A consumer brand sells camera equipment to travelling photographers, surveyors and inspection crews. It needs a foldable camera quadcopter drone that one person can carry in a shoulder bag, open by hand and fly within a minute. A contract manufacturer will build it.

Users film from the air and look up under bridges and roofs. Some sling a small instrument or lamp under the body. The picture must stay level and steady while the aircraft tilts. Many users are not trained pilots, so the drone must sense obstacles ahead, behind, above, below and on both sides, and must land itself at dusk. Its lights must be visible from the ground. Nobody should be able to fit a propeller to the wrong motor, and no tool may be needed to open the drone, change its battery or fit its propellers. It travels as cabin baggage.

The maker has the usual shop of this trade: machining, sheet metal, plastics and rubber moulding, casting, finishing, electronics assembly and final test, with suppliers for optics, cells, motors, springs, fasteners and cut materials.

| Need | Target or limit |
|---|---|
| Yearly volume | 30,000 |
| Take-off mass, no payload | at most 1,350 g |
| Folded, battery and propellers fitted | at most 260 x 155 x 125 mm |
| Extra payload under the body | 0.9 kg |
| Hover in still air, no payload | 35 min |
| Battery energy (cabin baggage) | at most 100 Wh |
| Camera | 6K class |
| View | straight down to 30° above level; 90° to each side |
| Levelling in roll, in flight | 40° each way |
| Hard landing | 15 N upward on any one foot |
| Data access | USB-C plug, body 12.35 x 6.5 mm; microSD card |
| Weather | dry, 0 to 40 °C |

**Design reasoning**

**What hovering asks for**

I budget 1,191 g. That is 11.7 N, or 2.9 N a rotor; with 0.9 kg of payload it is 20.5 N, or 5.1 N a rotor. The 100 Wh limit and 35 minutes allow at most 171 W.

Propeller size decides this. Four 229 mm propellers need an ideal 63 W: each pushes 2.9 N through 0.041 m² of air at 5.4 m/s. With about 45 % left after blade, motor and electronics losses, I expect 140 W. Ideal power rises as the diameter falls, so 180 mm propellers would take about 178 W and fail even with the largest legal battery. I take 229 mm, with blades that fold.

The battery is three lithium polymer cells in series: 3 x 3.85 V x 7.1 Ah = 82 Wh. Three 11.5 mm cells, 3.1 mm of room to swell and two 1.2 mm walls make the pack 40 mm high between its guide rails.

**Folding four long arms into a bag**

Each rotor stands 143.5 mm from its hinge. Open, the motors are 397 mm apart on the diagonal. Folded, the front arms point back and the rear arms forward, so they share the same strip beside the body. Side by side, a 12.8 mm beam on each flank would take the width from 139 mm to about 165 mm, over the limit. I stack them instead, with the front motor seats 43.6 mm above the rear ones. The height difference also separates the propellers: front and rear motors are only 228 mm apart along the body, so the 229 mm discs just overlap in plan.

The stack needs unequal legs. The front arms carry 66 mm legs and the rear arms 22.4 mm feet, all ending in one plane. The long legs also house the radio antennas, well away from the boards. The front arms must open first and close last.

**An arm that must not rattle**

The arm swings 110° between moulded stops. A clamp screw would need a tool. A notch exactly at the stop would leave the key's play, 0.11 mm at 5.8 mm radius, which is 2.7 mm each way at the rotor. So I put the notches 5.5° beyond the stops. A spring-loaded steel ridge never reaches the bottom of its notch and keeps pushing the arm against the stop. With 40 N on a 55° flank at 4.5 mm radius that is 0.26 N m before friction, and about 0.35 N m to move the arm off its stop. The rotor's reaction pushes toward folding, with 0.13 N m at peak.

Landing loads the hinge more than flight does. 15 N on a foot gives 2.15 N m, or about 121 N at each end of the hinge pin over 17.8 mm. In the upper cheek the 4 mm pin bears over only 1 mm of full diameter: 30 MPa on PC-ABS. This is a tight spot in the load path. An M2 screw through the hollow pin draws both cheeks together.

The arms are PA6-GF30 shells with welded covers, which makes closed beams. Three motor wires and a lamp lead run inside, with an antenna cable in the front pair. They wind round the hinge's tube, where folding bends the 1.5 mm motor wires at a radius of 4.5 to 5.5 mm. That is tight for a moving wire, so its strands must be chosen for it and its life in folds tested.

**Rotors and propellers**

The motors are bought stators and magnets at 900 rpm/V, on two 684 bearings in a turned aluminium base. At 0.0106 N m per ampere, the 0.13 N m peak takes 12 A. I estimate 7 N of thrust a rotor at 9,000 rpm, 28 N in all. Hover needs about 0.05 N m a motor; with full payload this rises with thrust to 0.088 N m, against a continuous rating of 0.08.

Propellers press down and twist 45° into a bayonet. The lugs of one hand are 3.3 mm wide and reach 7.2 mm; those of the other are 2.3 mm wide and reach 8.1 mm. One is too wide for the wrong mount and the other too long.

**Keeping the picture level**

Three direct-drive motors turn the camera about yaw, roll and pitch axes that cross in one point. Each gives 14 mN m. The pitch motor, about 15 g and 20 mm off the roll axis, takes 3 mN m to hold; the rest is for acceleration and cable drag. A fork holds the camera on both sides. Three 1.2 mm wire bundles form a 2.6 mm circle and pass through the yaw shaft's 2.8 mm bore. Four silicone dampers carry the assembly. I estimate a 40 Hz natural frequency against about 97 Hz from the hovering rotors, still to be tested.

The arm, fork and camera housing are A380 die castings in halves, so that each pair closes round its motors. Only the seats and partings are milled.

**Sensing, heat and power**

Twelve small cameras look out, two in each direction. Two ultrasonic transducers and a twin lamp in the belly help with landing, and each arm tip has a lamp. The compass sits in the spine, about 100 mm from the gimbal's magnets.

Two 3 W processors press through thermal pads on a finned cast plate. A 30 mm blower draws air through belly slots and sends it along the fins and out of the tail. The battery slides in from behind onto ten blade contacts rated 60 A; I expect 54 A at full power. Two side latches hold it against a foam pad.

**Making 30,000**

The shells are injection-moulded PC-ABS, with side slides where flank windows need them. Arms, legs and propellers are moulded in filled nylon. Hinge cams are sintered, because their ramps come straight from the punches. Motor housings and shafts are mostly round, so they are turned; the rotor shafts are headed and ground. Bearings, cells, lens unit, vision cameras, fan and screws are bought.

Assembly starts with the upper half: the gimbal hangs in the nose, the front arms drop in and the top cover closes over them. The aircraft is then turned on its back for the rear arms, power board, cooling plate and core board, whose solder pads and most sockets face the open belly. The belly goes on last with four screws, so service starts there. The battery and the front propellers follow; the rear propellers are already on their arms.

**Check against the brief**

- Volume: not shown. The chosen processes suit it, but 30,000 a year is about 120 aircraft a working day; the moulds' cavities and cycle times and the assembly stations for that are to be worked out.
- Mass: met at the 1,191 g budget. The larger cells bring it to about 1,250 g, and the hover time allows heavier motors about 50 g more; whether they keep to that is to be checked. The pieces add up to about 1,070 g before cables.
- Folded size: met as drawn, 233 x 139 x 110 mm. The larger cells add about 7 mm of height at most; whether the heavier motors still fold within the 8 mm left is to be checked.
- Payload: missed as a continuous load, because the motors run 10 % over their continuous rating. Thrust is 1.37 times the loaded weight, so short lifts look possible, to be tested; flight time falls to about 15 minutes. The belly stands only 19 mm off the ground, so the load hangs on a line and touches down first. A strap round the body could slip and drop it on someone, so the line hooks into a closed eye midway between the rotors, cut from 1.5 mm stainless plate. The eye's bar lies on the belly's floor, and four screws hold the belly to the body: at three times the load's weight, about 26 N, none of them carries more than 8 N. How the belly takes a jerk on the line is to be tested, and so is whether the lower cameras and transducers can see past the load. A hot motor could still drop the aircraft and its load on someone. The motors must carry 0.11 N m continuously (0.088 x 2,250 / 2,091 = 0.095 at the 1,350 g limit, and a sixth more because the hover torque is an estimate), with thrust for gusts to be worked out; this adds mass. The model that follows has neither these motors nor the larger cells yet; both must be in before release.
- Hover: missed with any landing reserve, because 82 Wh / 140 W is 35 minutes only to an empty pack. I chose this for a lighter, lower aircraft, but the cells must grow to 8.5 Ah, about 60 g more in all: 98 Wh / 151 W is 39 minutes. The pack gets about 7 mm taller, which would run it into the side cameras above it and bring the latches' notches up to the top cover's seam, so the cover, its cameras and the latches have to be laid out anew. At the 1,350 g limit even this falls just short of 35 minutes (98 Wh / 169 W), so the heavier motors may add only about 50 g: 98 Wh / 160 W is 37 minutes. The reserve is to be tested. It is under 2 minutes and rests on my estimate of the power; if the measured power is higher, the aircraft must get lighter or its propellers larger.
- Battery energy: met, 82 Wh, or 98 Wh with the larger cells.
- Camera: 20 MP, about 5,480 pixels wide. This is 6K by class, short of a full 6,000.
- View: the axes reach it, with 135° down to 45° up and 100° to each side. A clear view at 90° to the side is missed, because a front leg stands in the picture there; the aircraft must turn instead, and the controller does this by itself as the camera nears the leg. Would that do for the buyer? Moving the front arms is no cure: far enough forward their propellers would meet, and far enough back the nose would lack lift. Folding up the legs alone would leave a motor about 15° above the picture's middle. At 30° up the front propellers may show at the picture's edges, to be tested.
- Roll: met in flight, 45°. On the ground the fork would touch beyond about 35°, so the controller holds it within 30° until take-off.
- Hard landing: not shown. 30 MPa at the hinge seat is below the 50 MPa or so at which PC-ABS yields, but the arm's root, where a 1 mm floor carries the tube round the pin, is still to be worked out; both are to be tested.
- Data access: met with the arms open, through 15 x 8 mm windows; the folded rear arms cover them. Behind them the core board carries a USB-C socket on the right and a microSD socket on the left.
- Weather: the vents and motors are unsealed, which suits dry use only. Cooling at 40 °C is to be tested, and so is the flight time at 0 °C, where the cells give less energy.
- Obstacle sensing, dusk landing and lights: the sensors cover all six directions, and there are lamps at the arm tips and in the belly; performance is to be tested, as are the steady picture and the minute to take-off.
- Wrong propeller and tool-free use: met, but the folded front motors stand beside the battery's latches, so the battery is changed with the front arms open.

The gimbal has no transport lock, so the camera can swing against its stops in the bag. It needs a clip-on guard that holds it still, fitted without a tool; this isn't in the model yet and must be added before release.

design.py (build123d, millimetres) builds the pieces and their assembly, and ends with product, the parts list, where each made piece names the folder of its shop programs. Its other words: bodies: what moves as one, the first standing still; joins: how the copies of a body hold; joints: a tree, each at 0 in the pose drawn; stops: copies that meet at the end of a range; followers: pushed along until they touch; springs: their two ends; cables: drawn only; order: each copy with the way it comes from, and how far; show: about six seconds of the product at work; limbs: a latch, tab or flap that bends as part of its piece; yearly: how many are made in a year; spec: the ratings, loads, sizes and flows of such a product; drives: what moves each axis; tools: tool points with their payload; balances: it walks, flies, swims or balances. Part 1 of 4:

FILE: design.py
"""The tail is at y = 0, the nose points to +y, the aircraft's right side is +x."""

import math
from bisect import bisect
from functools import cache
from itertools import accumulate

from build123d import *


SIDES = (1, -1)
ABOVE, BELOW, FRONT, BEHIND, RIGHT, LEFT = (0, 0, 1), (0, 0, -1), (0, 1, 0), (0, -1, 0), (1, 0, 0), (-1, 0, 0)
WALL = 1.3  # shells
DRAFT = 0.6  # walls and bosses
SHUT_OFF = 3.5  # the lean of a window's edge, where a mould's halves shut on each other
CORNER_R, FOOT_R = 0.7, 0.3  # inside corners between walls, and at the feet of ribs and bosses
GATE_SINK = 0.6  # a gate's vestige stands so far below the face that fits
SCREW, PILOT, CLEAR, BOSS = 2.0, 1.6, 2.3, 4.4  # thread-forming shell screws

# Fuselage
TAIL_Y, TAIL_CORNER_Y, TAIL_R, NOSE_Y = 7, 14, 60, 226
BELLY_SEAM, TOP_SEAM, NOSE_SEAM = 29, 84, 72
HULL_HALF = 26.2
DECK_Z, SILL_Z, STEP_Y = 47.3, 40, 24  # battery bay: floor, and its lower part at the mouth
BAY_HALF, BAY_TOP, SILL_HALF, BAY_END = 23.7, 88.5, 17, 137
LATCH_Z, LATCH_H, LATCH_NOTCH_Y, CATCH_Y = 68, 24, 22, 25.5
RECESS_Y, RECESS_END, RECESS_TOP = 157, 221.5, 67  # the gimbal's recess under the nose
NOSE_ROOM_Y = 147.5
CHEEK_FOOT_Y, CHEEK_TOP_Y, CHEEK_SEAM_Y = 158, 183, 163
# Rows of a shell: y, half width (or x from, x to), z of its open side, z of its crest, fullness (0.55 is an ellipse)
TOP_ROWS = [(6, 26.2, 83.5, 94.5, 0.95), (16, 26.2, 83.5, 99.5, 0.88), (28, 26.2, 83.5, 103, 0.82), (50, 26.2, 83.5, 103.8, 0.82),
            (100, 26.2, 83.5, 103, 0.82), (126, 26.2, 83.5, 101.5, 0.82), (137, 27.5, 83, 100.3, 0.8), (144, 35, 80, 99.4, 0.8),
            (152, 39.8, 74.5, 98.4, 0.8), (160, 39.3, 71.5, 97.4, 0.8), (180, 36, 71.5, 94.4, 0.78), (205, 35, 71.5, 89.5, 0.75),
            (214, 34.4, 71.5, 86.8, 0.73), (220, 32.5, 71.5, 84, 0.72), (224, 27, 71.5, 81, 0.72), (228, 17, 71.5, 77, 0.72),
            (232, 7, 71.5, 74, 0.72)]
NOSE_ROWS = [(134, 22, 72.5, 64, 0.7), (140, 29, 72.5, 61, 0.7), (145, 36.5, 72.5, 59, 0.7), (152, 39.8, 72.5, 58, 0.72),
             (160, 39.3, 72.5, 58, 0.7), (180, 36, 72.5, 58, 0.66), (205, 35, 72.5, 58.3, 0.66), (214, 34.4, 72.5, 59.5, 0.66),
             (220, 32.5, 72.5, 61.8, 0.68), (224, 27, 72.5, 64.4, 0.7), (228, 17, 72.5, 67.6, 0.7), (232, 7, 72.5, 70, 0.7)]
SPINE_ROWS = [(19, 5, 97, 99.5, 0.6), (23, 9.5, 97, 104.5, 0.7), (29, 11, 97, 106.2, 0.8), (76, 11, 97, 106.2, 0.8),
              (100, 10, 97, 104.6, 0.75), (126, 7, 97, 100.3, 0.6)]
BELLY_ROWS = [(5, 25.6, 29.5, 25, 0.9), (25, 25.6, 29.5, 23.6, 0.9), (50, 25.6, 29.5, 20.6, 0.9), (72, 25.6, 29.5, 19.3, 0.9),
              (140, 25.6, 29.5, 19.3, 0.9), (150, 25.6, 29.5, 20.8, 0.9), (RECESS_Y, 25.6, 29.5, 25, 0.9)]
POD_ROWS = [(5, 12.8, 34.5, 29.5, 18.4, 0.55), (14, 11.5, 37.2, 29.5, 17.9, 0.55), (22, 10.5, 40, 29.5, 17.6, 0.56),
            (32, 10, 41.6, 29.5, 17.6, 0.58), (45, 10, 41.3, 29.5, 17.9, 0.62), (51, 10.5, 38.5, 29.5, 18.4, 0.62),
            (56, 11.5, 31, 29.5, 20, 0.6), (62, 13, 22.5, 29.5, 24, 0.55)]
# Haunches over the pods: y, half width, z of the shoulder, fullness, height of the blend into the flank
HAUNCH_ROWS = [(5, 34.5, 40.2, 0.78, 2), (14, 37.2, 44.3, 0.8, 7), (22, 40, 47.4, 0.85, 9), (32, 41.6, 49.8, 0.9, 9),
               (45, 41.3, 51, 0.93, 8), (51, 38.5, 50.6, 0.93, 7), (56, 31, 49.3, 0.9, 6), (61, 25.2, 47, 0.9, 5)]
BELLY_SCREWS = [(s * 20, 140) for s in SIDES]
LIP_X, LIP_YS, LIP_H = 24.45, (72, 122), 1.5  # the belly's locating lips
NOSE_SCREWS = [(s * 28.6, y) for s in SIDES for y in (172, 203)]
SNAP_YS, SNAP_Z = (52, 112), 79  # the top cover's hooks
STACK_SCREWS = [(s * 18, y) for s in SIDES for y in (58, 110)]  # boards and heat plate
RISER_X, RISER_Y = 13, 146  # where the wires drop through the deck
PORT_Y, PORT_Z, PORT_W, PORT_H = 96, 32.5, 15, 8  # on the right for a USB-C plug of 12.35 x 6.5, on the left for a microSD card
FLAP_T, FLAP_LAP, STRAP_W, ANCHOR_Y, ANCHOR_T, NAIL_GAP, DOOR_BEAD = 0.7, 0.8, 4, -14.4, 1.2, 0.9, 0.25  # the ports' doors
BAY_PAD_W, BAY_PAD_H, BAY_PAD_Z, BAY_PAD_HOLE, BAY_PAD_PITCH = 26, 14, 63, 3, 5.6
BAY_PAD_T = 2.5  # the battery squeezes it by a third, and is pressed against its latches with about 10 N
TAIL_TONGUE_X, TAIL_TONGUE_T, TAIL_TONGUE_Z = 14.6, 1.4, 35  # locate the tail in the body

# Vision cameras, sonar and landing lamps
EYE_D, EYE_BARREL, EYE_LONG = 11.6, 7, 6.5
EYE_FLATS = 6  # across the barrel's two flats, which set the sensor square
CONE_X, CONE_Z, CONE_D, CONE_TIP_D = 23.8, 29.5, 22.5, 16
CONE_RIBS, CONE_RIBS_FROM, CONE_RIBS_OVER = 36, 55, 300
VENT_Z0, VENT_Z1, VENT_TOP_HALF, VENT_FOOT_HALF, VENT_BAR_X, VENT_Y = 30.5, 38, 12.3, 9, 4.1, 4
UPPER_EYE_YS, BROW_Z, BROW_X, BROW_R, SPINE_Z = (34, 75), 94, 27, 7.8, 106.2
LOWER_EYES = [(33, 19.6), (114, 18.6)]  # y, z of the face
FRONT_EYE_X, FRONT_EYE_Y, FRONT_EYE_D, VISOR_Y = 26, 224, 8.6, 219
SONAR_X, SONAR_Y, SONAR_D = 11, 129, 10
LANDING_Y, LANDING_PITCH, LANDING_W = 74, 14, 10
# The load's eye: its place and thickness, the height of its seat over the belly's face, half its bar and half its tab, its hole and how far that hangs down
HANGER_Y, HANGER_T, HANGER_SEAT, HANGER_BAR, HANGER_TAB, HANGER_HOLE, HANGER_DROP = 98, 1.5, 1.9, 10, 4.5, 5, 4.5
LOUVRES, LOUVRE_PITCH, LOUVRE_Y = 9, 4, 149

# Arms: their own origin is on the hinge axis under the root, and they point to +y
ARM_REACH, ARM_STOW, ARM_SWING = 143.5, 85, 110
FRONT_HINGE, REAR_HINGE = (31.5, 152, 68.8), (33, 45, 29.2)
ROOT_R, ROOT_H, SHANK_HALF, SHANK_Y, HINGE_GAP = 7.5, 15, 5.4, 13, 0.2
ARM_SEAM, ARM_WALL = 1.5, 1.2
SEAT_R, SEAT_H, SEAT_NOSE = 14, 13, 14.2
FRONT_SEAT_Z, REAR_SEAT_Z = 10.2, 6.2  # top of the motor seat
LAMP_W, LAMP_H = 12.6, 7.4
LEG_LONG, LEG_TOP, LEG_FOOT, FOOT_LONG = 66, (0.6, 0), (2.7, 0), 22.4
LEG_SCREWS, LEG_SINK, FLANGE_T, ANTENNA_LONG = [(s * 9.6, 0) for s in SIDES], 1.7, 1.5, 52
LEG_PAD_H, LEG_RIB_ANGLES = LEG_SINK + FLANGE_T, (35, 145, 215, 325)  # four ribs in the seat keep the flange from tilting
LEG_GATE_Y = 8.5  # a pip on the flange takes the gate, clear of the seat's wall
CAM_D, CAM_H, SLIDER_H, CAM_KEY, CAM_KEY_R, RIDGE, RIDGE_TIP = 9, 3.2, 2, 3, 5.8, 1.6, 0.6
CAM_FLANK, CAM_NOTCH, CAM_RAMP = 55, 0.65, 30  # a groove: the slope and depth of its notch, and the slope that leads into it
CAM_OVERTRAVEL, CAM_PLAY = 5.5, 0.11  # degrees from a stop on to its groove; a key's play each way
CAM_LIFT = round(CAM_D / 2 * math.sin(math.radians(CAM_OVERTRAVEL)) * math.tan(math.radians(CAM_FLANK)) + 0.005, 2)
PIN_D, PIN_BORE, PIN_HEAD_D, PIN_HEAD_H, PIN_SEAT, PIN_CLIP_Z = 4, 2.2, 5.6, 0.6, 1.6, 14.2  # PIN_SEAT: its depth in the upper cheek
CHEEK_FLOOR, INSERT_D, INSERT_H, HINGE_SCREW = 1.5, 3, 3, 25  # an M2 screw through the pin draws both cheeks onto its ends
CLIP_T, CLIP_GROOVE = 0.6, 3.2  # DIN 6799 3.2
SPRING_TOP, WIRE_FLOOR = 8.8, 9.8  # in the root
COVER_RIB_Y, COVER_RIB_T = 72, 1  # a cross rib in the arm's cover takes the gate, clear of the welded rim
GROMMET_D, GROMMET_BORE, GROMMET_LONG, GROMMET_Y, GROMMET_Z = 7, 3.9, 6, 18, 9.4  # keeps the wires together where they leave the beam

# Rotor motors: their own origin is on the seat
CAN_D, CAN_BORE, CAN_Z0, CAN_Z1, CAP_TOP, CAP_TOP_D = 28, 26.4, 1, 16, 19, 20.6
CAN_SEAM_Z, CAN_SEAM_W, CAN_SEAM_DEEP = 13.6, 0.5, 0.25
CAP_SLOTS, CAP_SLOT_R, CAP_SLOT_W, CAP_SLOT_ARC = 3, 11.6, 1.5, 78
SHAFT_D, TIP_D, COLLAR_D, COLLAR_TOP, SHAFT_TOP, SHAFT_FOOT = 4, 2.5, 4.6, 22.7, 28.7, -1.7
BASE_D, BASE_H, TUBE_D, TUBE_TOP, STATOR_Z, STATOR_H, STATOR_D = 21, 2.8, 11, 14.4, 4.4, 8.8, 23.1
BEARING_D, BEARING_H, BEARING_ZS, SPIGOT_Z = 9, 4, (0, 10.4), 14.8  # 684 bearings
SPACER_D, SPACER_BORE, SPACER_LONG = 5, 4.1, BEARING_ZS[1] - BEARING_H  # backs the inner rings while the shaft is pressed in
MAGNET_Z, CAN_TUBE_BORE = STATOR_Z - 0.4, 25.6  # the magnets stand on a step in the can
MOTOR_SCREW_R, MOTOR_SCREW_ANGLES, SEAT_ROOF = 8, (45, 135, 225, 315), 1.5
BASE_NOTCH_W, BASE_NOTCH_R = 5, 9  # air and wires
PRESS, GLUE_GAP, BEARING_PLAY = 0.03, 0.04, 0.02  # bearings are set in retaining compound
MOUNT_D, MOUNT_TOP, MOUNT_BORE, MOUNT_SCREW_R, MOUNT_FLOOR = 20.4, 21.7, 11.8, 7.6, 1.3
LUG_Z, LIP_Z, TWIST, LUG_LOCK = 19.8, 20.8, 45, 0.5  # the bayonet, and the depth of its locking pocket
LUGS = {1: (3.3, 7.2), -1: (2.3, 8.1)}  # width and reach for each hand: the one is too wide for the other's notch, the other too long

# Propellers, 9 x 3.9 inch
HUB_Z, HUB_T, HUB_D, HUB_END_D, BLADE_PIN_X, SLEEVE_D = 23, 1.6, 19, 8.6, 9.5, 4.2
HUB_SPIGOT_D, HUB_SPIGOT_H = 6.9, 1  # the spring's end coil grips it
BLADE_ROOT_H, BLADE_PLAY, HUB_PLATE_T, RIVET_D, RIVET_SINK = 3.7, 0.1, 2, 2, 0.8
HUB_PLATE_Z = HUB_Z + HUB_T + BLADE_ROOT_H + 2 * BLADE_PLAY
# Along the blade from its pin: y, x of the leading edge, x of the trailing edge, z of the leading edge, pitch angle, thickness
BLADE_ROWS = [(2.6, -2.6, 2.6, 1.85, 0, 3), (9, -2.7, 3, 2.1, 4, 2.7), (15, -3.4, 4.6, 2.7, 13, 2.4), (24, -5.6, 10.4, 3, 21, 2.1),
              (36, -7.2, 14.4, 3, 19, 1.9), (60, -6.6, 12.8, 2.9, 13, 1.6), (85, -4.4, 9.6, 2.8, 9.5, 1.3), (100, -1.6, 7.4, 2.7, 8, 1.15),
              (105, 2, 6, 2.3, 8, 1.1)]
BLADE_EDGE = 0.9  # the thinnest that the mould fills
REAR_HUB_TURN, FRONT_BLADE_SPLAY, REAR_BLADE_SPLAY = 48, 4, 4.5

# Battery
CAP_END, PACK_END, PACK_HALF, PACK_H, PACK_WALL = 22, 135.6, 23.4, 40, 1.2
CAP_ROWS = [(36, 28, 25, 5.2, 0.72), (52, 28, 25, 3.4, 0.72), (68, 28, 25, 3.2, 0.72), (80, 28, 25, 5.2, 0.72), (92, 28, 25, 9.6, 0.72)]  # z, half width, y, y
BUTTON_D, BUTTON_Z, BUTTON_SEAT, BUTTON_FACE, STRIP_W, STRIP_H, STRIP_Z, STRIP_BACK = 16, 67, 5.8, 2.8, 26, 1.6, 82.5, 9.5
SWITCH_H, PLUNGER_H, SWITCH_TRAVEL, BUTTON_GAP = 2, 0.8, 0.3, 0.4  # the gap keeps the button off the switch at all tolerances
LATCH_Y0, LATCH_X, LATCH_TRAVEL, LATCH_RIB_X, HOOK_END = 14.5, 28.6, 1.3, 15, 29
LATCH_Y, LATCH_FLANGE_X = (LATCH_Y0 + CAP_END - 0.6) / 2, PACK_HALF - PACK_WALL - 0.25
LATCH_LEG_X, LATCH_LEG_Z, LATCH_LEG_T, LATCH_PLAY = 15.5, 8, 1.4, 0.1  # two legs run between the cap's ribs and the case's cross walls
RAIL_X, RAIL_H, RAIL_RAMP, PACK_NOSE = 14, 0.6, 15, (1.5, 3)  # the rails' ramps and the nose's chamfer lead the battery in
CELL_W, CELL_T, CELL_Y0, CELL_LONG = 42.5, 11.5, 30, 103  # the case leaves them 9 % to swell
CELL_PAD_X, CELL_PAD_W, CELL_PAD_T = 16.5, 5, 4.5  # along the cells' edges, which don't swell; the case squeezes them by a third
TONGUE_X, PACK_BOARD_Y, PACK_SCREWS = 16, 12, [(0, 55.4), (0, 78.6)]
CONTACT_HALF, CONTACTS, CONTACT_PITCH, CONTACT_Z0, CONTACT_Z1, CONTACT_TIP_Y, BLADE_T = 13.5, 10, 2.5, 42.4, 45, 17.5, 0.8

# Boards and cooling
BOARD_T, THIN_BOARD_T, BOARD_HOLE, HALL_HOLE = 1.2, 0.8, 2.2, 3
POWER_Z, POWER_HALF, POWER_Y0, POWER_Y1, POWER_SLIDE = 41, 23, 26, 113, 6.3
CORE_Z, CORE_HALF, CORE_Y0, CORE_Y1, CORE_PORT_X = 29.2, 23, 53, 134, 24
HEAT_Z, HEAT_T, HEAT_HALF, HEAT_Y0, HEAT_Y1, FINS, FIN_PITCH, FIN_TOP = 34, 1.4, 21, 54, 116, 8, 3.8, 38.5
CHIPS, CHIP_W, CHIP_H, PAD_GAP, PAD_T = [(3, 72), (3, 98)], 15, 1.4, 1, 1.25
RADIO_Y, SHIELD_W, SHIELD_H, SHIELD_T = 116.5, 16.5, 3.6, 0.2
USB_W, USB_H, USB_LONG, CARD_W, CARD_H, CARD_LONG, SOCKET_X = 8.94, 3.2, 7.3, 14, 2, 15, 23.75  # the data sockets' mouths clear the doors' beads
FAN_Y, FAN_W, FAN_H, FAN_INLET = 134, 30, 6, 20
FAN_SCREWS = [(s * 12.4, FAN_Y + 12.4) for s in SIDES]
SATELLITE_Z, SATELLITE_HALF, SATELLITE_Y0, SATELLITE_Y1, PATCH_Y = 88, 23.5, 139, 173, 155
SATELLITE_SCREWS = [(s * 16, 150) for s in SIDES]
COMPASS_Y, COMPASS_Z, COMPASS_W, COMPASS_LONG, COMPASS_POSTS = 106, 97.5, 18, 14, [(s * 5.5, -3.5) for s in SIDES]  # 100 mm from the gimbal's magnets
INERTIAL_Z, INERTIAL_W, INERTIAL_H, INERTIAL_PAD = 62, 16, 18, 3
# Where the cables meet the boards
PLUG_H, POWER_PLUG_H, WIRE_D, BUNDLE_D = 0.9, 1.5, 1.5, 1.2  # a signal and a power socket's mouth over its board; a motor wire, 20 AWG; seven wires of 32 AWG
FRONT_PADS, REAR_PADS = [(14.4 - 1.6 * n, 94.8 + 4.4 * n) for n in range(3)], [(20, 47.4 - 4.4 * n) for n in range(3)]
FRONT_LAMP_X, REAR_LAMP_Y, LINK_Y, LAMP_LEAD_X, HALL_PAD_R = 5.8, 33.5, 37.5, 2.8, 5.2
INERTIAL_PLUG_X, SATELLITE_PLUG_X, FAN_PLUG, FRONT_EYE_PLUG, SONAR_PLUG, COAX_PLUG = 12.4, -11.6, (19.3, 122), (19, 128), (19, 119), (12, 116)
REAR_EYE_PLUG_X, LOWER_EYE_PLUG, LANDING_PLUG = 9, (-13, 103), (-13, 84)
UPPER_PLUG_XS, UPPER_PLUG_Y, SATELLITE_LEAD, COMPASS_PLUG_X, CAMERA_PAD_X, TAB_X = (3.7, 11.1, 18.5), 140, (-2.2, 158), -17.5, 4, 10
DRIVER_PLUG_XS = {"yaw": -16.1, "pitch": -5.1, "camera": 5.4, "roll": 15.9}

# Gimbal: its own origin is where the three axes cross
GIMBAL = (0, 205, 25.5)
YAW_STOP, ROLL_STOP, PITCH_STOPS = 102, 47, (-137, 47)  # 2 degrees beyond the controller's limits
G_MOTOR_D, G_MOTOR_H, G_BASE_H, G_BELL_Z, G_BELL_BORE, G_BELL_FLOOR = 20, 10, 3, 3.4, 18.4, 8.5
G_TUBE_D, G_STATOR_Z, G_STATOR_H, G_STATOR_D, G_SCREW_R, G_SCREW_ANGLES = 8.6, 3.7, 4, 15.8, 8.3, (30, 150, 270)
G_SHAFT_D, G_SHAFT_BORE, G_HEAD_D, G_HEAD_H, G_SPACER, HALL_D = 4, 2.8, 4.8, 0.4, 1, 12.6
G_HUB_D, G_HUB_END = 7, G_MOTOR_H + 1  # the bell's hub, which holds it square on its shaft
G_BEARING_D, G_BEARING_H, G_BEARING_ZS = 7, 2.5, (1.5, 5)  # MR74 bearings
YAW_BACK, ROLL_BACK, PITCH_BACK = 43, 38.3, 25.5  # each motor's back face from the origin
DRUM_R, CAST_WALL, CAST_DRAFT = 11.2, 1.2, 2
SEAT_STOCK, SEAT_LEAD, SEAT_RELIEF = 0.3, 1.6, 1.1  # the motors' and the idler's seats are milled, between a cast lead-in and a cast relief
YAW_BEAM_HALF, YAW_SCREWS = 6, [(-15, 32.8), (-37.7, 15.5)]
YAW_BEAM = [(-6, 35.1), (-17, 35.1, 6), (-43.9, 18.5, 8), (-43.9, 6), (-35.6, 6), (-35.6, 14.1, 2), (-15, 27.5, 4), (-6, 28.3)]
FORK_HALF_H, EAR_X0, EAR_X1, FORK_FRONT, FORK_BACK = 5.5, 20.6, 29.4, -22.8, -30.3
FORK_SCREWS = [(s * x, y) for s in SIDES for x, y in ((13.6, -25), (23.2, -13.6))]
CAMERA_HALF, CAMERA_HALF_H, CAMERA_FRONT, CAMERA_BACK, BARREL_D, BARREL_STEP, BARREL_END, LENS_D = 20, 15, 13, -14.5, 23.4, 15.5, 19.3, 20
CAMERA_SCREWS = [(s * 13, t * 11.6) for s in SIDES for t in SIDES]
IDLER_D, IDLER_END, SENSOR_Y, LENS_COLLAR = 6, 23.4, -8, 21.2  # the lens's square collar lies between four ribs, which set the horizon
YAW_RUN, FORK_RUN = [(-15, 29.9), (-41.6, 18)], [(16.9, -27.5), (26.6, -17.3)]  # the leads' straight runs in the yaw arm (y, z) and the fork (x, y)
YAW_DIP_Z, YAW_SPLAY = 29.1, (2.4, -8.5)  # the two outer leads dip under the yaw motor's hub, and part for the middle one (x, y)
GRIP_W, GRIP_LONG, GRIP_T, GRIP_SLOT = 2.6, 9.8, 2, 3.8
PLATE_T, DAMPER_H, DAMPER_NECK, DAMPER_LIP = 1.2, 7, 4.4, 1.1
DAMPERS = [(s * 14, y) for s in SIDES for y in (-20, 8)]
DAMPER_TOP = GIMBAL[2] + YAW_BACK + PLATE_T + DAMPER_H
PLATE_EAR_X, PLATE_EAR_YS, CATCH_YS, CATCH_GAP = 27.5, (-25, -8), (-21, -11), 2  # ribs in the body catch the plate's ears if the dampers let go
STOP_TAB_Y, STOP_TAB_HALF, STOP_TAB_DROP = 11, 2, 7.7  # the yaw stop, bent down from the plate
ROLL_LUG_HALF, PITCH_LUG_R, PITCH_LUG_X = 4, 11.7, 22.6
SKIRT_HALF, SKIRT_Z = 21, 60.5  # the dark wall behind the gimbal
DRIVER_Z, DRIVER_HALF, DRIVER_Y0, DRIVER_Y1, DRIVER_SCREWS = 81.5, 23, 169, 199, [(s * 18.5, 178) for s in SIDES]  # gimbal board


# ---------------------------------------------------------------- sketches and bodies that the pieces are built from

def outline(points, inset=0.0):
    """A flat face through (x, y) or (x, y, corner radius), its sides moved in by the inset."""
    corners = [Vector(*p[:2]) for p in points]
    sense = math.copysign(1, sum(a.cross(b).Z for a, b in zip(corners, corners[1:] + corners[:1])))
    ends, arcs = [], []
    for k, corner in enumerate(corners):
        u, v = (corner - corners[k - 1]).normalized(), (corners[(k + 1) % len(corners)] - corner).normalized()
        turn = math.atan2(u.cross(v).Z, u.dot(v))
        corner += Vector(0, 0, sense).cross(u + v).normalized() * (inset / math.cos(turn / 2))
        r = max(points[k][2] - inset * sense * math.copysign(1, turn), 0.05) if len(points[k]) > 2 else 0
        leg = r * math.tan(abs(turn) / 2)
        ends.append((corner - u * leg, corner + v * leg))
        arcs.append([Edge.make_tangent_arc(corner - u * leg, u, corner + v * leg)] if r else [])
    return Face(Wire([e for k in range(len(points)) for e in (*arcs[k], Edge.make_line(ends[k][1], ends[(k + 1) % len(points)][0]))]))


def mirrored(points):
    """The right half of an outline, completed by its left half."""
    return [*points, *((-p[0], *p[1:]) for p in reversed(points) if p[0])]


def oblong(x0, x1, y0, y1, r=0):
    return [(x, y, r) if r else (x, y) for x, y in ((x0, y0), (x1, y0), (x1, y1), (x0, y1))]


def prism(points, a, b, draft=0.0, axis="Z", inset=0.0):
    """The outline at a on the axis, drawn out to b and narrowing by the draft. Its coordinates: x, y on Z; x, z on Y; y, z on X."""
    plane, way = {"Z": (Plane.XY, 1), "Y": (Plane.XZ, -1), "X": (Plane.YZ, 1)}[axis]
    first = plane.offset(way * a) * outline(points, inset)
    if not draft:
        return Solid.extrude(first, plane.z_dir * way * (b - a))
    last = plane.offset(way * b) * outline(points, inset + abs(b - a) * math.tan(math.radians(draft)))
    return Solid.make_loft([first.outer_wire(), last.outer_wire()], True)


def block(x0, x1, y0, y1, z0, z1):
    return Solid.make_box(abs(x1 - x0), abs(y1 - y0), abs(z1 - z0), Plane((min(x0, x1), min(y0, y1), min(z0, z1))))


def peg(at, d, a, b, draft=DRAFT, axis="Z"):
    """A round boss or hole, d across at a, that narrows by the draft toward b (a negative draft widens it)."""
    origin, way = {"Z": ((*at, a), (0, 0, 1)), "Y": ((at[0], a, at[1]), (0, 1, 0)), "X": ((a, *at), (1, 0, 0))}[axis]
    plane, high = Plane(origin, z_dir=Vector(way) * (b - a)), abs(b - a)
    return Solid.make_cone(d / 2, d / 2 - high * math.tan(math.radians(draft)), high, plane) if draft else Solid.make_cylinder(d / 2, high, plane)


def turned(profile):
    """The profile (r, z) or (r, z, corner radius), revolved about z."""
    return Solid.revolve(Plane.XZ * outline(profile), 360, Axis.Z)


def polar(r, angle, at=(0, 0)):
    return at[0] + r * math.cos(math.radians(angle)), at[1] + r * math.sin(math.radians(angle))


def sector(r0, r1, a0, a1, z0, z1):
    """A piece of a ring about z, from the angle a0 to a1."""
    return Solid.revolve(Rot(0, 0, a0) * (Plane.XZ * outline(oblong(r0, r1, z0, z1))), a1 - a0, Axis.Z)


def pair(shape):
    return [shape, shape.mirror(Plane.YZ)]


def rounded(room, *ways):
    """A room with its corners rounded, all but those of its faces that look these ways."""
    square = [edge for way in ways for edge in room.faces().sort_by(Axis((0, 0, 0), way))[-1].edges()]
    return room.fillet(CORNER_R, [edge for edge in room.edges() if edge not in square])


def row_at(rows, y):
    """The sizes at y, on curves that pass through the rows and never overshoot them."""
    k = min(max(bisect([r[0] for r in rows], y) - 1, 0), len(rows) - 2)
    h = rows[k + 1][0] - rows[k][0]
    t, sizes = (y - rows[k][0]) / h, [y]
    for i in range(1, len(rows[0])):
        rates = [(b[i] - a[i]) / (b[0] - a[0]) for a, b in zip(rows, rows[1:])]
        p, q = (2 * u * v / (u + v) if u * v > 0 else 0 for u, v in ((rates[max(j - 1, 0)], rates[min(j, len(rates) - 1)]) for j in (k, k + 1)))
        sizes.append((1 + 2 * t) * (1 - t) ** 2 * rows[k][i] + t * (1 - t) ** 2 * h * p + t * t * (3 - 2 * t) * rows[k + 1][i] + t * t * (t - 1) * h * q)
    return sizes


def stations(rows, wall, ways, count, closed):
    """Rows at even steps along the surface. With a wall they lie so far inside: ways gives each size's outward sense."""
    y0, y1 = rows[0][0] + wall * closed[0], rows[-1][0] - wall * closed[1]
    fine = [row_at(rows, y0 + (y1 - y0) * k / 200) for k in range(201)]
    run = [0, *accumulate(math.hypot(b[0] - a[0], max(abs(v - u) for u, v in zip(a[1:], b[1:]))) for a, b in zip(fine, fine[1:]))]
    out = []
    for k in range(count):
        s = run[-1] * k / (count - 1)
        i = min(bisect(run, s) - 1, 199)
        row = row_at(rows, fine[i][0] + (fine[i + 1][0] - fine[i][0]) * (s - run[i]) / (run[i + 1] - run[i]))
        near = [(row_at(rows, min(max(row[0] + dy, rows[0][0]), rows[-1][0])), dz) for dy, dz in (polar(wall, a) for a in range(0, 181, 15))]
        out.append([row[0], *(way * min(way * r[j] - dz for r, dz in near) if way else row[j] for j, way in enumerate(ways, 1))])
    return out


def sculpt(rows, wall=0.0, count=16, closed=(True, True)):
    """A smooth half body along y, with draft on its sides and ends. With a wall: the room inside it, which runs out of its open side."""
    rows = [r if len(r) == 6 else (r[0], -r[1], *r[1:]) for r in rows]
    up, wires = math.copysign(1, rows[0][4] - rows[0][3]), []
    for k, (y, x0, x1, base, crest, full) in enumerate(stations(rows, wall, (-1, 1, 0, up, 0), count, closed)):
        base -= up * wall
        mid, half, rise, tilt = (x0 + x1) / 2, (x1 - x0) / 2, full * (crest - base), 0.03 * (1 - 2 * k / (count - 1))
        lean = 0.03 * abs(rise)
        poles = [(x1, base), (x1 - lean, base + rise), (mid + full * half, crest), (mid - full * half, crest), (x0 + lean, base + rise), (x0, base)]
        poles = [Vector(x, y + tilt * abs(z - base), z) for x, z in poles]
        wires.append(Wire([Edge.make_bspline(poles, [0, 0, 0, 0, 1, 1, 2, 2, 2, 2], 3), Edge.make_line(poles[-1], poles[0])]))
    return Solid.make_loft(wires)


def haunches(wall=0.0):
    """Both haunches as one body; each rises from its pod and sweeps up into the flank."""
    wires, base = [], BELLY_SEAM - 0.5 - wall
    for y, half, shoulder, full, blend in stations(HAUNCH_ROWS[:-1] if wall else HAUNCH_ROWS, wall, (1, 1, 0, 0), 14, (False, True)):
        root = 23 if wall else 25
        wide, high = half - root, shoulder - base
        shares = [(1, 0), (0.985, 0.45), (full, full), (0.4, 1), (0.08, 1.01)]
        right = [*(Vector(root + wide * u, y, base + high * v) for u, v in shares), Vector(root, y, shoulder + (0.5 if wall else blend))]
        left = [Vector(-p.X, y, p.Z) for p in reversed(right)]
        flanks = [Edge.make_bspline(poles, [0, 0, 0, 0, 1, 2, 3, 3, 3, 3], 3) for poles in (right, left)]
        wires.append(Wire([flanks[0], Edge.make_line(right[-1], left[0]), flanks[1], Edge.make_line(left[-1], right[0])]))
    return Solid.make_loft(wires)


def arm_notch(hinge, sense, z0, z1, grow, lean=DRAFT):
    """The notch in which a right arm's root swings, open toward z0; its two straight sides are the arm's stops. More lean widens it at z0 only."""
    flare = abs(z1 - z0) * (math.tan(math.radians(lean)) - math.tan(math.radians(DRAFT)))
    at, stowed, half = hinge[:2], -sense * ARM_STOW, SHANK_HALF + grow
    spread = stowed + sense * ARM_SWING
    a, b = polar(half, stowed - sense * 90, at), polar(half, spread + sense * 90, at)
    fan = [a, polar(22, stowed, a), polar(90, stowed + sense * 35, at), polar(90, spread, b), b]
    return prism(fan, z0, z1, lean, inset=-flare).fuse(peg(at, 2 * (ROOT_R + 0.35 + grow), z0, z1))


def keyed(play, z0, z1, draft=DRAFT):
    """A detent cam's outline drawn out along z: round, with two keys along x."""
    keys = oblong(-CAM_KEY_R - play, CAM_KEY_R + play, -CAM_KEY / 2 - play, CAM_KEY / 2 + play, 0.5 + play)
    return peg((0, 0), CAM_D + 2 * play, z0, z1, draft).fuse(prism(keys, z0, z1, draft))


def keyway(play, mouth, floor):
    """A cam's pocket, with a lead-in at its mouth."""
    way = math.copysign(1, floor - mouth)
    return keyed(play, mouth - way * 0.01, floor).fuse(keyed(play + 0.3, mouth - way * 0.01, mouth + way * 0.35, 45))


def hinge_seat(hinge, sense, floor):
    """The lower cheek's boss, and what is cut from it: the keyed cam pocket, the recess for the pin's head, and the screw's hole and well."""
    at, top = hinge[:2], hinge[2] - HINGE_GAP
    head = top - CAM_H - PIN_HEAD_H
    boss, pocket = (Pos(*at) * Rot(0, 0, 90 + sense * (ARM_SWING / 2 - ARM_STOW)) * shape for shape in (keyed(1.35, floor, top), keyway(0.08, top, top - CAM_H)))
    return boss, [pocket, peg(at, PIN_HEAD_D + 0.2, top, head, 0), peg(at, CLEAR, top, head - CHEEK_FLOOR - 1, 0), peg(at, BOSS - 0.1, head - CHEEK_FLOOR, floor - 6, -DRAFT)]


def pin_seat(hinge):
    """The upper cheek's stepped hole, for the pin's end and the insert above it."""
    r, top = (PIN_D + 0.05) / 2, PIN_SEAT + INSERT_H + 0.4
    hole = turned([(0, -1), (r + 0.3, -1), (r + 0.3, 0), (r, 0.3), (r, PIN_SEAT), (INSERT_D / 2, PIN_SEAT), (INSERT_D / 2, top), (0, top)])
    return Pos(*hinge) * Pos(0, 0, ROOT_H + HINGE_GAP) * hole


def eye_barrel(at, a, b, axis, play=0.1):
    """A vision camera's barrel with its two flats, or with play the hole for it."""
    half = (EYE_FLATS + play) / 2
    return peg(at, EYE_BARREL + 2 * play, a, b, 0, axis) & prism(oblong(at[0] - EYE_BARREL, at[0] + EYE_BARREL, at[1] - half, at[1] + half), a, b, axis=axis)


def eye_seat(at, face, inward, axis):
    """A vision camera's seat: the boss behind the skin, and the stepped hole that takes the camera from outside."""
    boss = peg(at, EYE_D + 2.4, face + inward * 0.6, face + inward * 2.4, 3, axis)
    return boss, peg(at, EYE_D + 0.1, face + inward * 1.2, face - inward * 3, -DRAFT, axis).fuse(eye_barrel(at, face, face + inward * 3, axis))


# ---------------------------------------------------------------- fuselage

@cache
def top_skin(wall=0.0):
    """The top cover's outer body, or with a wall the room in it."""
    plan = mirrored([(0, TAIL_Y + wall - 8.2, TAIL_R - wall), (50, TAIL_Y + wall + 20), (50, NOSE_Y - wall + 0.03)])
    return sculpt(TOP_ROWS, wall, 44, (False, False)) & prism(plan, NOSE_SEAM - 3, 110, DRAFT)


@cache
def nose_skin(wall=0.0):
    return sculpt(NOSE_ROWS, wall, 30, (True, False)) & prism(oblong(-50, 50, 0, NOSE_Y - wall + 0.03), NOSE_SEAM + 3, 50, DRAFT)


def hull(inset, y0, y1, z0, z1):
    """The flat flanks, which flare toward the top seam."""
    half = lambda z: HULL_HALF - inset - (TOP_SEAM - z) * math.tan(math.radians(DRAFT))
    return prism(mirrored([(half(z0), z0), (half(z1), z1)]), y0, y1, axis="Y")


def bay_mouth(grow=0.0, top=BAY_TOP):
    """The battery opening, in x and z."""
    half = lambda z: BAY_HALF + grow + (z - LATCH_Z) * math.tan(math.radians(DRAFT))
    return mirrored([(SILL_HALF + grow / 2, SILL_Z - grow, 4 + grow), (half(DECK_Z), DECK_Z - grow / 2, 6 + grow), (half(top), top + grow, 1.5 + grow)])


def visor_window(grow=0.0):
    """The dark band across the nose: thin in the middle, with an eye at each end."""
    z, end = NOSE_SEAM, FRONT_EYE_X + 6.2 + grow
    band = mirrored([(14, z - 1 - grow, 8), (22, z - 6 - grow, 4), (end, z - 6 - grow, 5.4), (end, z + 6 + grow, 5.4), (22, z + 6 + grow, 4), (12, z + 4 + grow, 20)])
    return prism(band, VISOR_Y - grow, VISOR_Y + 12, -DRAFT, "Y")


def gimbal_recess():
    plan = mirrored([(24.5, RECESS_Y, 1.1), (24.5, CHEEK_TOP_Y, 30), (21.5, RECESS_END, 12)])
    return prism(plan, BELLY_SEAM - 1, RECESS_TOP, DRAFT)


def front_notch(grow=0.0, lean=DRAFT):
    """The front arm's notch in the body, open upward."""
    return arm_notch(FRONT_HINGE, 1, TOP_SEAM + 5, FRONT_HINGE[2] - HINGE_GAP - grow, 0.2 + grow, lean)


def front_notch_above(grow=0.0):
    """The same notch in the top cover, open downward."""
    return arm_notch(FRONT_HINGE, 1, NOSE_SEAM - 3, TOP_SEAM + 0.1 + grow, 0.1 + grow, SHUT_OFF)


def rear_notch():
    return arm_notch(REAR_HINGE, -1, BELLY_SEAM - 2, REAR_HINGE[2] + ROOT_H + HINGE_GAP, 0.06)


def front_room(grow=0.0):
    """Between the bay's end wall and the gimbal's recess."""
    return prism(oblong(-24.9 - grow, 24.9 + grow, BAY_END + 1.4 - grow, RECESS_Y - WALL + grow), TOP_SEAM + 1, DECK_Z - grow, DRAFT)


def contact_window(grow=0.0):
    return block(-CONTACT_HALF - 0.2 - grow, CONTACT_HALF + 0.2 + grow, STEP_Y - 0.5 - grow, STEP_Y + 2 + grow, SILL_Z - 3, DECK_Z + 1)


def flank_windows(x0, x1):
    """Latch notches, slots for the cover's hooks, and the data ports."""
    windows = [oblong(0, LATCH_NOTCH_Y, LATCH_Z - LATCH_H / 2 - 0.5, LATCH_Z + LATCH_H / 2 + 0.5, 1), oblong(PORT_Y - PORT_W / 2, PORT_Y + PORT_W / 2, BELLY_SEAM - 3, PORT_Z + PORT_H / 2, 1.5),
               *(oblong(y - 2.7, y + 2.7, SNAP_Z - 1.7, SNAP_Z) for y in SNAP_YS)]
    return [prism(window, x0, x1, axis="X") for window in windows]


@cache
def make_body():
    under_deck, frame_z = DECK_Z - WALL, DAMPER_TOP
    stop_wall = prism([(30, 35.5), (35.6, 35.5), (45, 31.1), (45, 34.2), (36, 38.4), (30, 38.4)], 60, BELLY_SEAM - 2, DRAFT)  # behind the rear arm's notch
    with BuildPart() as lower_room:
        add(rounded(prism(oblong(-24.5, 24.5, 0, RECESS_Y - WALL), BELLY_SEAM - 1, under_deck, DRAFT), BELOW, BEHIND))
        add(haunches(WALL).cut(hull(0, 0, 80, under_deck, 60), prism([(54.6, 20), (70, 20), (70, 60), (53.4, 60)], -50, 50, axis="X"),
                               *pair(stop_wall)))
        add(prism(bay_mouth(WALL), -1, STEP_Y + WALL, axis="Y"), mode=Mode.SUBTRACT)
    with BuildPart() as body:
        add([hull(0, 0, CHEEK_TOP_Y, BELLY_SEAM - 1, TOP_SEAM), haunches()])
        flank = [(TAIL_Y, BELLY_SEAM), (TAIL_Y + 0.15, SILL_Z + 1.5, 8), (TAIL_CORNER_Y - 0.3, DECK_Z + 7, 12), (TAIL_CORNER_Y + 0.1, TOP_SEAM + 1),
                 (CHEEK_TOP_Y - 15, TOP_SEAM + 1), (CHEEK_TOP_Y - 1, 61), (CHEEK_FOOT_Y, BELLY_SEAM + 7, 10), (CHEEK_FOOT_Y, BELLY_SEAM)]
        add(prism(flank, -50, 50, axis="X"), mode=Mode.INTERSECT)
        add(nose_skin() & block(-50, 50, 100, 240, 50, NOSE_SEAM))
        # The bay, the room ahead of it, the nose's room, the electronics room and the gimbal's recess
        bay = prism(oblong(WALL - HULL_HALF, HULL_HALF - WALL, CATCH_Y - 0.2, BAY_END + 0.4), TOP_SEAM + 1, DECK_Z, DRAFT)
        add([rounded(bay, ABOVE, BEHIND), rounded(front_room(), ABOVE), block(-30, 30, FRONT_HINGE[1], 200, NOSE_SEAM - 2, TOP_SEAM + 1) & hull(-0.01, 0, 200, 60, 90)],
            mode=Mode.SUBTRACT)
        add(nose_skin(WALL) & prism(oblong(-50, 50, NOSE_ROOM_Y, 240), 80, 50, DRAFT), mode=Mode.SUBTRACT)
        add([lower_room.part, gimbal_recess()], mode=Mode.SUBTRACT)
        # The mouth with its sill and catch ribs; windows for the contact block, the wires, the visor, the latches, the cover's hooks and the data ports
        add([prism(bay_mouth(top=BAY_TOP + 5), 0, STEP_Y, axis="Y"), prism(bay_mouth(top=BAY_TOP + 5), STEP_Y, CATCH_Y + 1, axis="Y") & block(-30, 30, 0, 30, DECK_Z, 90), contact_window(),
             prism(oblong(-RISER_X - 5, RISER_X + 5, RISER_Y - 2.5, RISER_Y + 9, 2), under_deck - 1, DECK_Z + 1), visor_window(),
             *flank_windows(-40, 40)], mode=Mode.SUBTRACT)
        # Notches for the arms' roots and the doors' anchors, and the cheeks' seams
        anchor = block(HULL_HALF - 3, HULL_HALF, ANCHOR_Y - ANCHOR_T / 2, ANCHOR_Y + ANCHOR_T / 2, BELLY_SEAM - 1, BELLY_SEAM + STRAP_W)
        add([*pair(front_notch()), *pair(rear_notch()), *(Pos(0, PORT_Y) * Rot(0, 0, a) * anchor for a in (0, 180)),
             *pair(block(HULL_HALF - 0.7, HULL_HALF, CHEEK_SEAM_Y - 0.25, CHEEK_SEAM_Y + 0.25, BELLY_SEAM, 57.5))], mode=Mode.SUBTRACT)
        # Ribs that catch the damper plate, each with a fence outboard of its ear, and ribs that locate the tail
        plate = GIMBAL[2] + YAW_BACK
        ledges = [prism(oblong(x, 40, GIMBAL[1] + y - 0.7, GIMBAL[1] + y + 0.7), 57, top, DRAFT)
                  for y in CATCH_YS for x, top in ((PLATE_EAR_X - 3, plate - CATCH_GAP), (PLATE_EAR_X + CATCH_GAP, plate + PLATE_T))]
        add([half for ledge in ledges for half in pair(ledge & nose_skin(WALL / 2))])
        add(pair(prism(oblong(TAIL_TONGUE_X + 0.03, TAIL_TONGUE_X + WALL, TAIL_Y + 0.3, TAIL_Y + 4), SILL_Z - WALL / 2, TAIL_TONGUE_Z, DRAFT)))
        # Lower cheeks at the front, upper cheeks at the rear, the battery's guides, and bosses for the nose, belly and board screws
        boss, cuts = hinge_seat(FRONT_HINGE, 1, 57)
        cheek, nose = REAR_HINGE[2] + ROOT_H + HINGE_GAP, nose_skin(WALL / 2)
        add([*pair(boss & nose), *pair(peg(REAR_HINGE[:2], PIN_D + 3.2, cheek, cheek + 7, -DRAFT) & haunches(WALL / 2)),
             *pair(prism(oblong(BAY_HALF - 0.2, 25.5, BAY_END - 7, BAY_END - 5.5), DECK_Z - 0.5, LATCH_Z + 3, 0.5)),
             *(peg(at, BOSS + 2.2, 57, frame_z) & (nose.fuse(block(-40, 40, 160, 220, NOSE_SEAM, frame_z))) for at in NOSE_SCREWS),
             *(peg(at, BOSS, BELLY_SEAM, under_deck + 0.5, -DRAFT) for at in BELLY_SCREWS), *(peg(at, BOSS, POWER_Z + BOARD_T, under_deck + 0.5, -DRAFT) for at in STACK_SCREWS)])
        add([*(half for cut in (*cuts, pin_seat(REAR_HINGE)) for half in pair(cut)),
             *(peg(at, BOSS - 0.4, frame_z - 1.5, 55, -DRAFT).fuse(peg(at, CLEAR, frame_z + 1, frame_z - 2, 0)) for at in NOSE_SCREWS),
             *(peg(at, PILOT, BELLY_SEAM - 1, BELLY_SEAM + 6, 0) for at in BELLY_SCREWS), *(peg(at, PILOT, POWER_Z, DECK_Z + 1, 0) for at in STACK_SCREWS)], mode=Mode.SUBTRACT)
    return body.part


def brow(y, inset=0.0):
    """The pair of eyebrows that carry the side cameras."""
    r, foot = BROW_R - inset, TOP_SEAM - 1 - inset
    arch = [(y - r - 3, foot), (y + r + 3, foot), (y + r - 1.5 + inset / 4, BROW_Z + r, r - 0.05), (y - r + 1.5 - inset / 4, BROW_Z + r, r - 0.05)]
    front = mirrored([(BROW_X - inset - 1.6, foot), (BROW_X - inset + 0.1, BROW_Z - BROW_R + 1), (BROW_X - inset - 0.1, BROW_Z + BROW_R + 1)])
    return prism(arch, -30, 30, axis="X") & prism(front, y - 15, y + 15, axis="Y")


@cache
def make_top_cover():
    seats = [*(eye_seat((0, y), SPINE_Z, -1, "Z") for y in UPPER_EYE_YS), *(eye_seat((y, BROW_Z), s * BROW_X, -s, "X") for y in UPPER_EYE_YS for s in SIDES)]
    frame_top = DAMPER_TOP + PLATE_T
    with BuildPart() as cover:
        add([top_skin(), sculpt(SPINE_ROWS), *(brow(y) for y in UPPER_EYE_YS)])
        add([top_skin(WALL), sculpt(SPINE_ROWS[1:-1], WALL)], mode=Mode.SUBTRACT)
        add([brow(y, 2.3) & block(-30, 30, y - 15, y + 15, 80, BROW_Z + 5) for y in UPPER_EYE_YS], mode=Mode.SUBTRACT)
        add([prism([(0, 60), (240, 60), (240, NOSE_SEAM), (FRONT_HINGE[1] + 2, NOSE_SEAM), (FRONT_HINGE[1] + 2, TOP_SEAM), (0, TOP_SEAM)], -50, 50, axis="X"),
             *pair(front_notch_above()), prism(bay_mouth(top=BAY_TOP + 0.2), 0, 20, axis="Y"), visor_window()], mode=Mode.SUBTRACT)
        # Bosses for the hinge inserts, the nose screws and the satellite board; the battery's guide; hooks that reach into the body's flanks
        bosses = [(FRONT_HINGE[:2], PIN_D + 3.2, TOP_SEAM), *((at, BOSS, frame_top) for at in NOSE_SCREWS[:2]), (SATELLITE_SCREWS[0], BOSS, SATELLITE_Z + BOARD_T)]
        inside = [*(peg(at, d, z, 104, -DRAFT) for at, d, z in bosses), prism(oblong(RAIL_X - 2, RAIL_X + 3.6, BAY_END - 11, BAY_END - 9.7), 104, BAY_TOP + 0.2, DRAFT)]
        hook = [(24.8, TOP_SEAM), (24.75, SNAP_Z - 0.05), (25.3, SNAP_Z - 0.05), (25.3, SNAP_Z - 0.5), (24.6, SNAP_Z - 1.5), (23.8, SNAP_Z - 1.5),
                (23.6, BAY_TOP + 6), (24.3, BAY_TOP + 3), (25.3, TOP_SEAM + 1)]
        hooks = [prism(hook, y - 3, y + 3, axis="Y") & prism([(y - 2.3, 77), (y + 2.3, 77), (y + 2.5, 96), (y - 2.5, 96)], 0, 30, axis="X") for y in SNAP_YS]
        add([*(half for shape in (*(shape & top_skin(WALL / 2) for shape in inside), *hooks) for half in pair(shape)), *(boss for boss, _ in seats[:2])])
        # Posts with pins for the compass board
        posts, seat_z = [(x, COMPASS_Y + y) for x, y in COMPASS_POSTS], COMPASS_Z + THIN_BOARD_T
        add([peg(at, 3.4, seat_z, 104, -DRAFT) & sculpt(SPINE_ROWS, WALL / 2) for at in posts])
        add([peg(at, BOARD_HOLE - 0.1, seat_z, COMPASS_Z - 0.4, 3) for at in posts])
        add([*pair(pin_seat(FRONT_HINGE)), *(peg(at, PILOT, frame_top - 1, frame_top + 4.8, 0) for at in NOSE_SCREWS),
             *(peg(at, PILOT, SATELLITE_Z, SATELLITE_Z + BOARD_T + 5.4, 0) for at in SATELLITE_SCREWS), *(hole for _, hole in seats)], mode=Mode.SUBTRACT)
    return cover.part


@cache
def belly_skin(wall=0.0):
    middle, pods = sculpt(BELLY_ROWS, wall, 18, (False, True)), pair(sculpt(POD_ROWS, wall, 14, (False, True)))
    skin = middle.fuse(*pods)
    return skin if wall else skin.fillet(CORNER_R, new_edges(middle, *pods, combined=skin))


def port_sills(grow=0.0):
    """The data ports reach a little way down into the belly's rim."""
    return pair(block(HULL_HALF - 3, HULL_HALF + 1, PORT_Y - PORT_W / 2 - grow, PORT_Y + PORT_W / 2 + grow, PORT_Z - PORT_H / 2, BELLY_SEAM + 1))


def landing_window(grow=0.0):
    half, end = LANDING_W / 2 + grow, (LANDING_PITCH + LANDING_W) / 2 + grow
    return oblong(-half, half, LANDING_Y - end, LANDING_Y + end, half - 0.1)

@cache
def make_belly():
    floor = BELLY_ROWS[3][3]
    with BuildPart() as belly:
        add(belly_skin())
        add([peg((0, y), EYE_D + 2.4, z, z + depth, -25) for (y, z), depth in zip(LOWER_EYES, (4, 1.6))])
        add(prism(landing_window(2.4), floor + 1, floor - 0.7, 30))
        add(belly_skin(WALL), mode=Mode.SUBTRACT)
        add(peg((0, LOWER_EYES[0][0]), EYE_D + 1.6, LOWER_EYES[0][1] + 2.4, BELLY_SEAM - 3, -20), mode=Mode.SUBTRACT)
        add(prism([(TAIL_Y + 0.15, 15), (170, 15), (170, BELLY_SEAM), (TAIL_Y, BELLY_SEAM)], -50, 50, axis="X"), mode=Mode.INTERSECT)
        # Lower cheeks of the rear hinges, screw bosses, sonar sleeves, and lips that locate it in the body
        boss, cuts = hinge_seat(REAR_HINGE, -1, 16)
        within = belly_skin(WALL / 2).fuse(block(-LIP_X, LIP_X, 0, RECESS_Y, BELLY_SEAM, BELLY_SEAM + LIP_H))
        add([*pair(boss & belly_skin(WALL / 2)), *(peg(at, BOSS + 1.8, BELLY_SEAM, floor, -DRAFT) & belly_skin(WALL / 2) for at in BELLY_SCREWS),
             *(peg((s * SONAR_X, SONAR_Y), SONAR_D + 2.4, floor + 6, floor + 0.8, -DRAFT) for s in SIDES), eye_seat((0, LOWER_EYES[1][0]), LOWER_EYES[1][1], 1, "Z")[0],
             prism(oblong(-HANGER_BAR - 1, HANGER_BAR + 1, HANGER_Y - 3, HANGER_Y + 3), floor + HANGER_SEAT, floor + 0.8, -DRAFT),  # the load eye's seat
             *(half for y in LIP_YS for half in pair(prism(oblong(LIP_X - 1.15, LIP_X, y - 5, y + 5), BELLY_SEAM - 6, BELLY_SEAM + LIP_H, DRAFT) & within))])
        # Screw holes, and windows for cameras, sonar, data ports, landing lamps and the fan's intake
        louvres = [(k - LOUVRES // 2) * LOUVRE_PITCH for k in range(LOUVRES)]
        add([*(half for cut in cuts for half in pair(cut)), *(peg(at, BOSS - 0.4, BELLY_SEAM - 1.5, 15, -DRAFT).fuse(peg(at, CLEAR, BELLY_SEAM + 1, BELLY_SEAM - 2, 0)) for at in BELLY_SCREWS),
             *(eye_seat((0, y), z, 1, "Z")[1] for y, z in LOWER_EYES), *(peg((s * SONAR_X, SONAR_Y), SONAR_D + 0.1, floor - 1, floor + 7, -DRAFT) for s in SIDES),
             prism(oblong(-HANGER_TAB - 0.1, HANGER_TAB + 0.1, HANGER_Y - HANGER_T / 2 - 0.1, HANGER_Y + HANGER_T / 2 + 0.1), floor - 2, floor + 4),
             *port_sills(), prism(landing_window(), floor - 2, floor + 3), prism(landing_window(1.1), floor + WALL + 0.1, floor + 5),
             *(prism(oblong(x - 1, x + 1, LOUVRE_Y - 5, LOUVRE_Y + 5, 0.9), 18, BELLY_SEAM - 1) for x in louvres)], mode=Mode.SUBTRACT)
    return belly.part


def vent_outline(grow=0.0):
    return mirrored([(VENT_FOOT_HALF + grow, VENT_Z0 - grow, 2 + grow), (VENT_TOP_HALF + grow, VENT_Z1 + grow, 1 + grow)])


@cache
def make_tail():
    """The two ribbed camera cones and the vent between them."""
    web = mirrored([(0, 25), (9, 25, 6), (20, 20.5), (22, SILL_Z - 1), (SILL_HALF - 1, SILL_Z)])
    with BuildPart() as cone:
        add(turned([(0, -2.6), (EYE_D / 2 + 0.05, -2.6), (EYE_D / 2 + 0.05, -1.4), (CONE_TIP_D / 2 - 0.8, 0, 0.5), (CONE_TIP_D / 2, 0, 0.7),
                    (CONE_D / 2 - 0.2, -5, 2), (CONE_D / 2, -TAIL_Y), (0, -TAIL_Y)]))
        groove = Plane.XZ.offset(-0.27) * outline([(CONE_TIP_D / 2 - 0.3, 0), (CONE_D / 2 - 0.65, -4.9), (CONE_D / 2 + 0.5, -4.9), (CONE_D / 2 + 0.5, 0)])
        with PolarLocations(0, CONE_RIBS, CONE_RIBS_FROM, CONE_RIBS_OVER):
            add(Solid.extrude(groove, (0, -0.54, 0)), mode=Mode.SUBTRACT)
    with BuildPart() as bridge:
        add([prism(web, TAIL_Y, VENT_Y, 3, "Y"), prism(vent_outline(1), VENT_Y + 0.1, VENT_Y - 0.5, 20, "Y")])
        add([prism(vent_outline(), 0, TAIL_Y, axis="Y"), *pair(peg((CONE_X, CONE_Z), CONE_TIP_D, 0, TAIL_Y, 0, "Y"))], mode=Mode.SUBTRACT)
        add(pair(prism(oblong(VENT_BAR_X - 0.55, VENT_BAR_X + 0.55, VENT_Z0 - 0.3, VENT_Z1 + 0.3), VENT_Y - 0.3, VENT_Y + WALL, axis="Y")))
    with BuildPart() as tail:
        add([bridge.part, *pair(Pos(CONE_X, 0, CONE_Z) * Rot(90, 0, 0) * cone.part)])
        add([prism(oblong(-16, 16, 26.3, SILL_Z - WALL, 1), TAIL_Y + 0.1, VENT_Y + WALL, 1, "Y"), *pair(peg((CONE_X, CONE_Z), CONE_D - 2.8, TAIL_Y + 0.1, 3.8, 20, "Y"))], mode=Mode.SUBTRACT)
        add(pair(eye_barrel((CONE_X, CONE_Z), 0, TAIL_Y, "Y")), mode=Mode.SUBTRACT)
        add(pair(prism(oblong(TAIL_TONGUE_X - TAIL_TONGUE_T, TAIL_TONGUE_X, TAIL_TONGUE_Z, SILL_Z - WALL - 0.03), VENT_Y + WALL / 2, TAIL_Y + 2.5, DRAFT, "Y")))
    return tail.part


MESH_PLAN, MESH_T = oblong(-12.9, 12.9, VENT_Z0 - 2, VENT_Z1 + 0.5, 1), 1


def make_vent_mesh():
    with BuildPart() as mesh:
        add(prism(MESH_PLAN, VENT_Y + WALL, VENT_Y + WALL + MESH_T, axis="Y"))
    return mesh.part


@cache
def nose_tip(wall=0.0):
    return (top_skin(wall) & block(-40, 40, 206, 240, NOSE_SEAM, 90)).fuse(nose_skin(wall) & block(-40, 40, 206, 240, 55, NOSE_SEAM))


@cache
def make_visor():
    eyes = [(s * FRONT_EYE_X, NOSE_SEAM) for s in SIDES]
    with BuildPart() as visor:
        add(nose_tip() & visor_window(-0.04))
        add(nose_tip(WALL), mode=Mode.SUBTRACT)
        add([peg(at, FRONT_EYE_D + 2.7, VISOR_Y + 0.04, FRONT_EYE_Y + 0.4, axis="Y").cut(nose_tip(0.75 * WALL)) for at in eyes])
        add([peg(at, FRONT_EYE_D + 2.6, NOSE_Y + 2, VISOR_Y + 0.04, axis="Y") & nose_tip(WALL / 2) for at in eyes])
        add([(peg(at, FRONT_EYE_D + 2.3, VISOR_Y + 0.04, NOSE_Y + 2, axis="Y") & Pos(0, 0.6) * nose_tip()).cut(nose_tip(0.75 * WALL)) for at in eyes])
        add([peg(at, FRONT_EYE_D + 0.1, FRONT_EYE_Y - 1.2, 235, -DRAFT, "Y") for at in eyes], mode=Mode.SUBTRACT)
        add([eye_barrel(at, FRONT_EYE_Y - 1, FRONT_EYE_Y - 3, "Y").fuse(peg(at, EYE_BARREL + 0.4, FRONT_EYE_Y - 2.6, 205, -DRAFT, "Y")) for at in eyes], mode=Mode.SUBTRACT)
    return visor.part


@cache
def make_port_door():
    """A soft flap on a strap, whose anchor the belly shuts into a notch of the body; y along the flank, z up from the seam, x out from the skin."""
    half, sill, top = PORT_W / 2, PORT_Z - PORT_H / 2 - BELLY_SEAM, PORT_Z + PORT_H / 2 - BELLY_SEAM
    rim, tab = [(-half, sill), (half, sill), (half, top, 1.5), (-half, top, 1.5)], half + FLAP_LAP
    y0, y1 = ANCHOR_Y - ANCHOR_T / 2, ANCHOR_Y + ANCHOR_T / 2
    with BuildPart() as door:
        add(prism(oblong(-tab, tab, sill - FLAP_LAP, top + FLAP_LAP, 1.5), 0, FLAP_T, axis="X"))
        add(prism(rim, -WALL, 0, axis="X"))
        add(prism([(-WALL, top - 0.9), (-WALL, top + DOOR_BEAD), (-WALL - 0.6, top - 0.2), (-WALL - 0.6, top - 0.9)], -3, 3, axis="Y"))  # the bead that snaps in behind the wall
        add(prism(oblong(0.9 - half, half - 0.9, sill + 0.9, top - 0.9, 0.6), -WALL - 1, 0, axis="X"), mode=Mode.SUBTRACT)
        # The peel tab stands off the skin for a fingernail; the strap bends as the hinge
        add(prism([(0, tab - 1.5), (0, tab), (NAIL_GAP, tab + 0.8), (NAIL_GAP, tab + 3), (NAIL_GAP + FLAP_T, tab + 3), (NAIL_GAP + FLAP_T, tab + 0.3), (FLAP_T, tab - 1.5)], sill + 1.5, top - 1.5))
        add(prism([(0, -half), (FLAP_T, -half), (FLAP_T, y0), (-WALL, y0), (-WALL, y0 - 2), (-WALL - 0.9, y0 - 2), (-WALL - 0.9, y1), (0, y1)], 0, STRAP_W))
    return door.part


BAY_PAD_PLAN = oblong(-BAY_PAD_W / 2, BAY_PAD_W / 2, -BAY_PAD_H / 2, BAY_PAD_H / 2, 2)
BAY_PAD_HOLES = [((k - 1.5) * BAY_PAD_PITCH, s * BAY_PAD_PITCH / 2) for k in range(4) for s in SIDES]


def make_bay_pad():
    with BuildPart() as pad:
        add(prism(BAY_PAD_PLAN, 0, BAY_PAD_T))
        with Locations(*BAY_PAD_HOLES):
            Hole(BAY_PAD_HOLE / 2)
    return pad.part
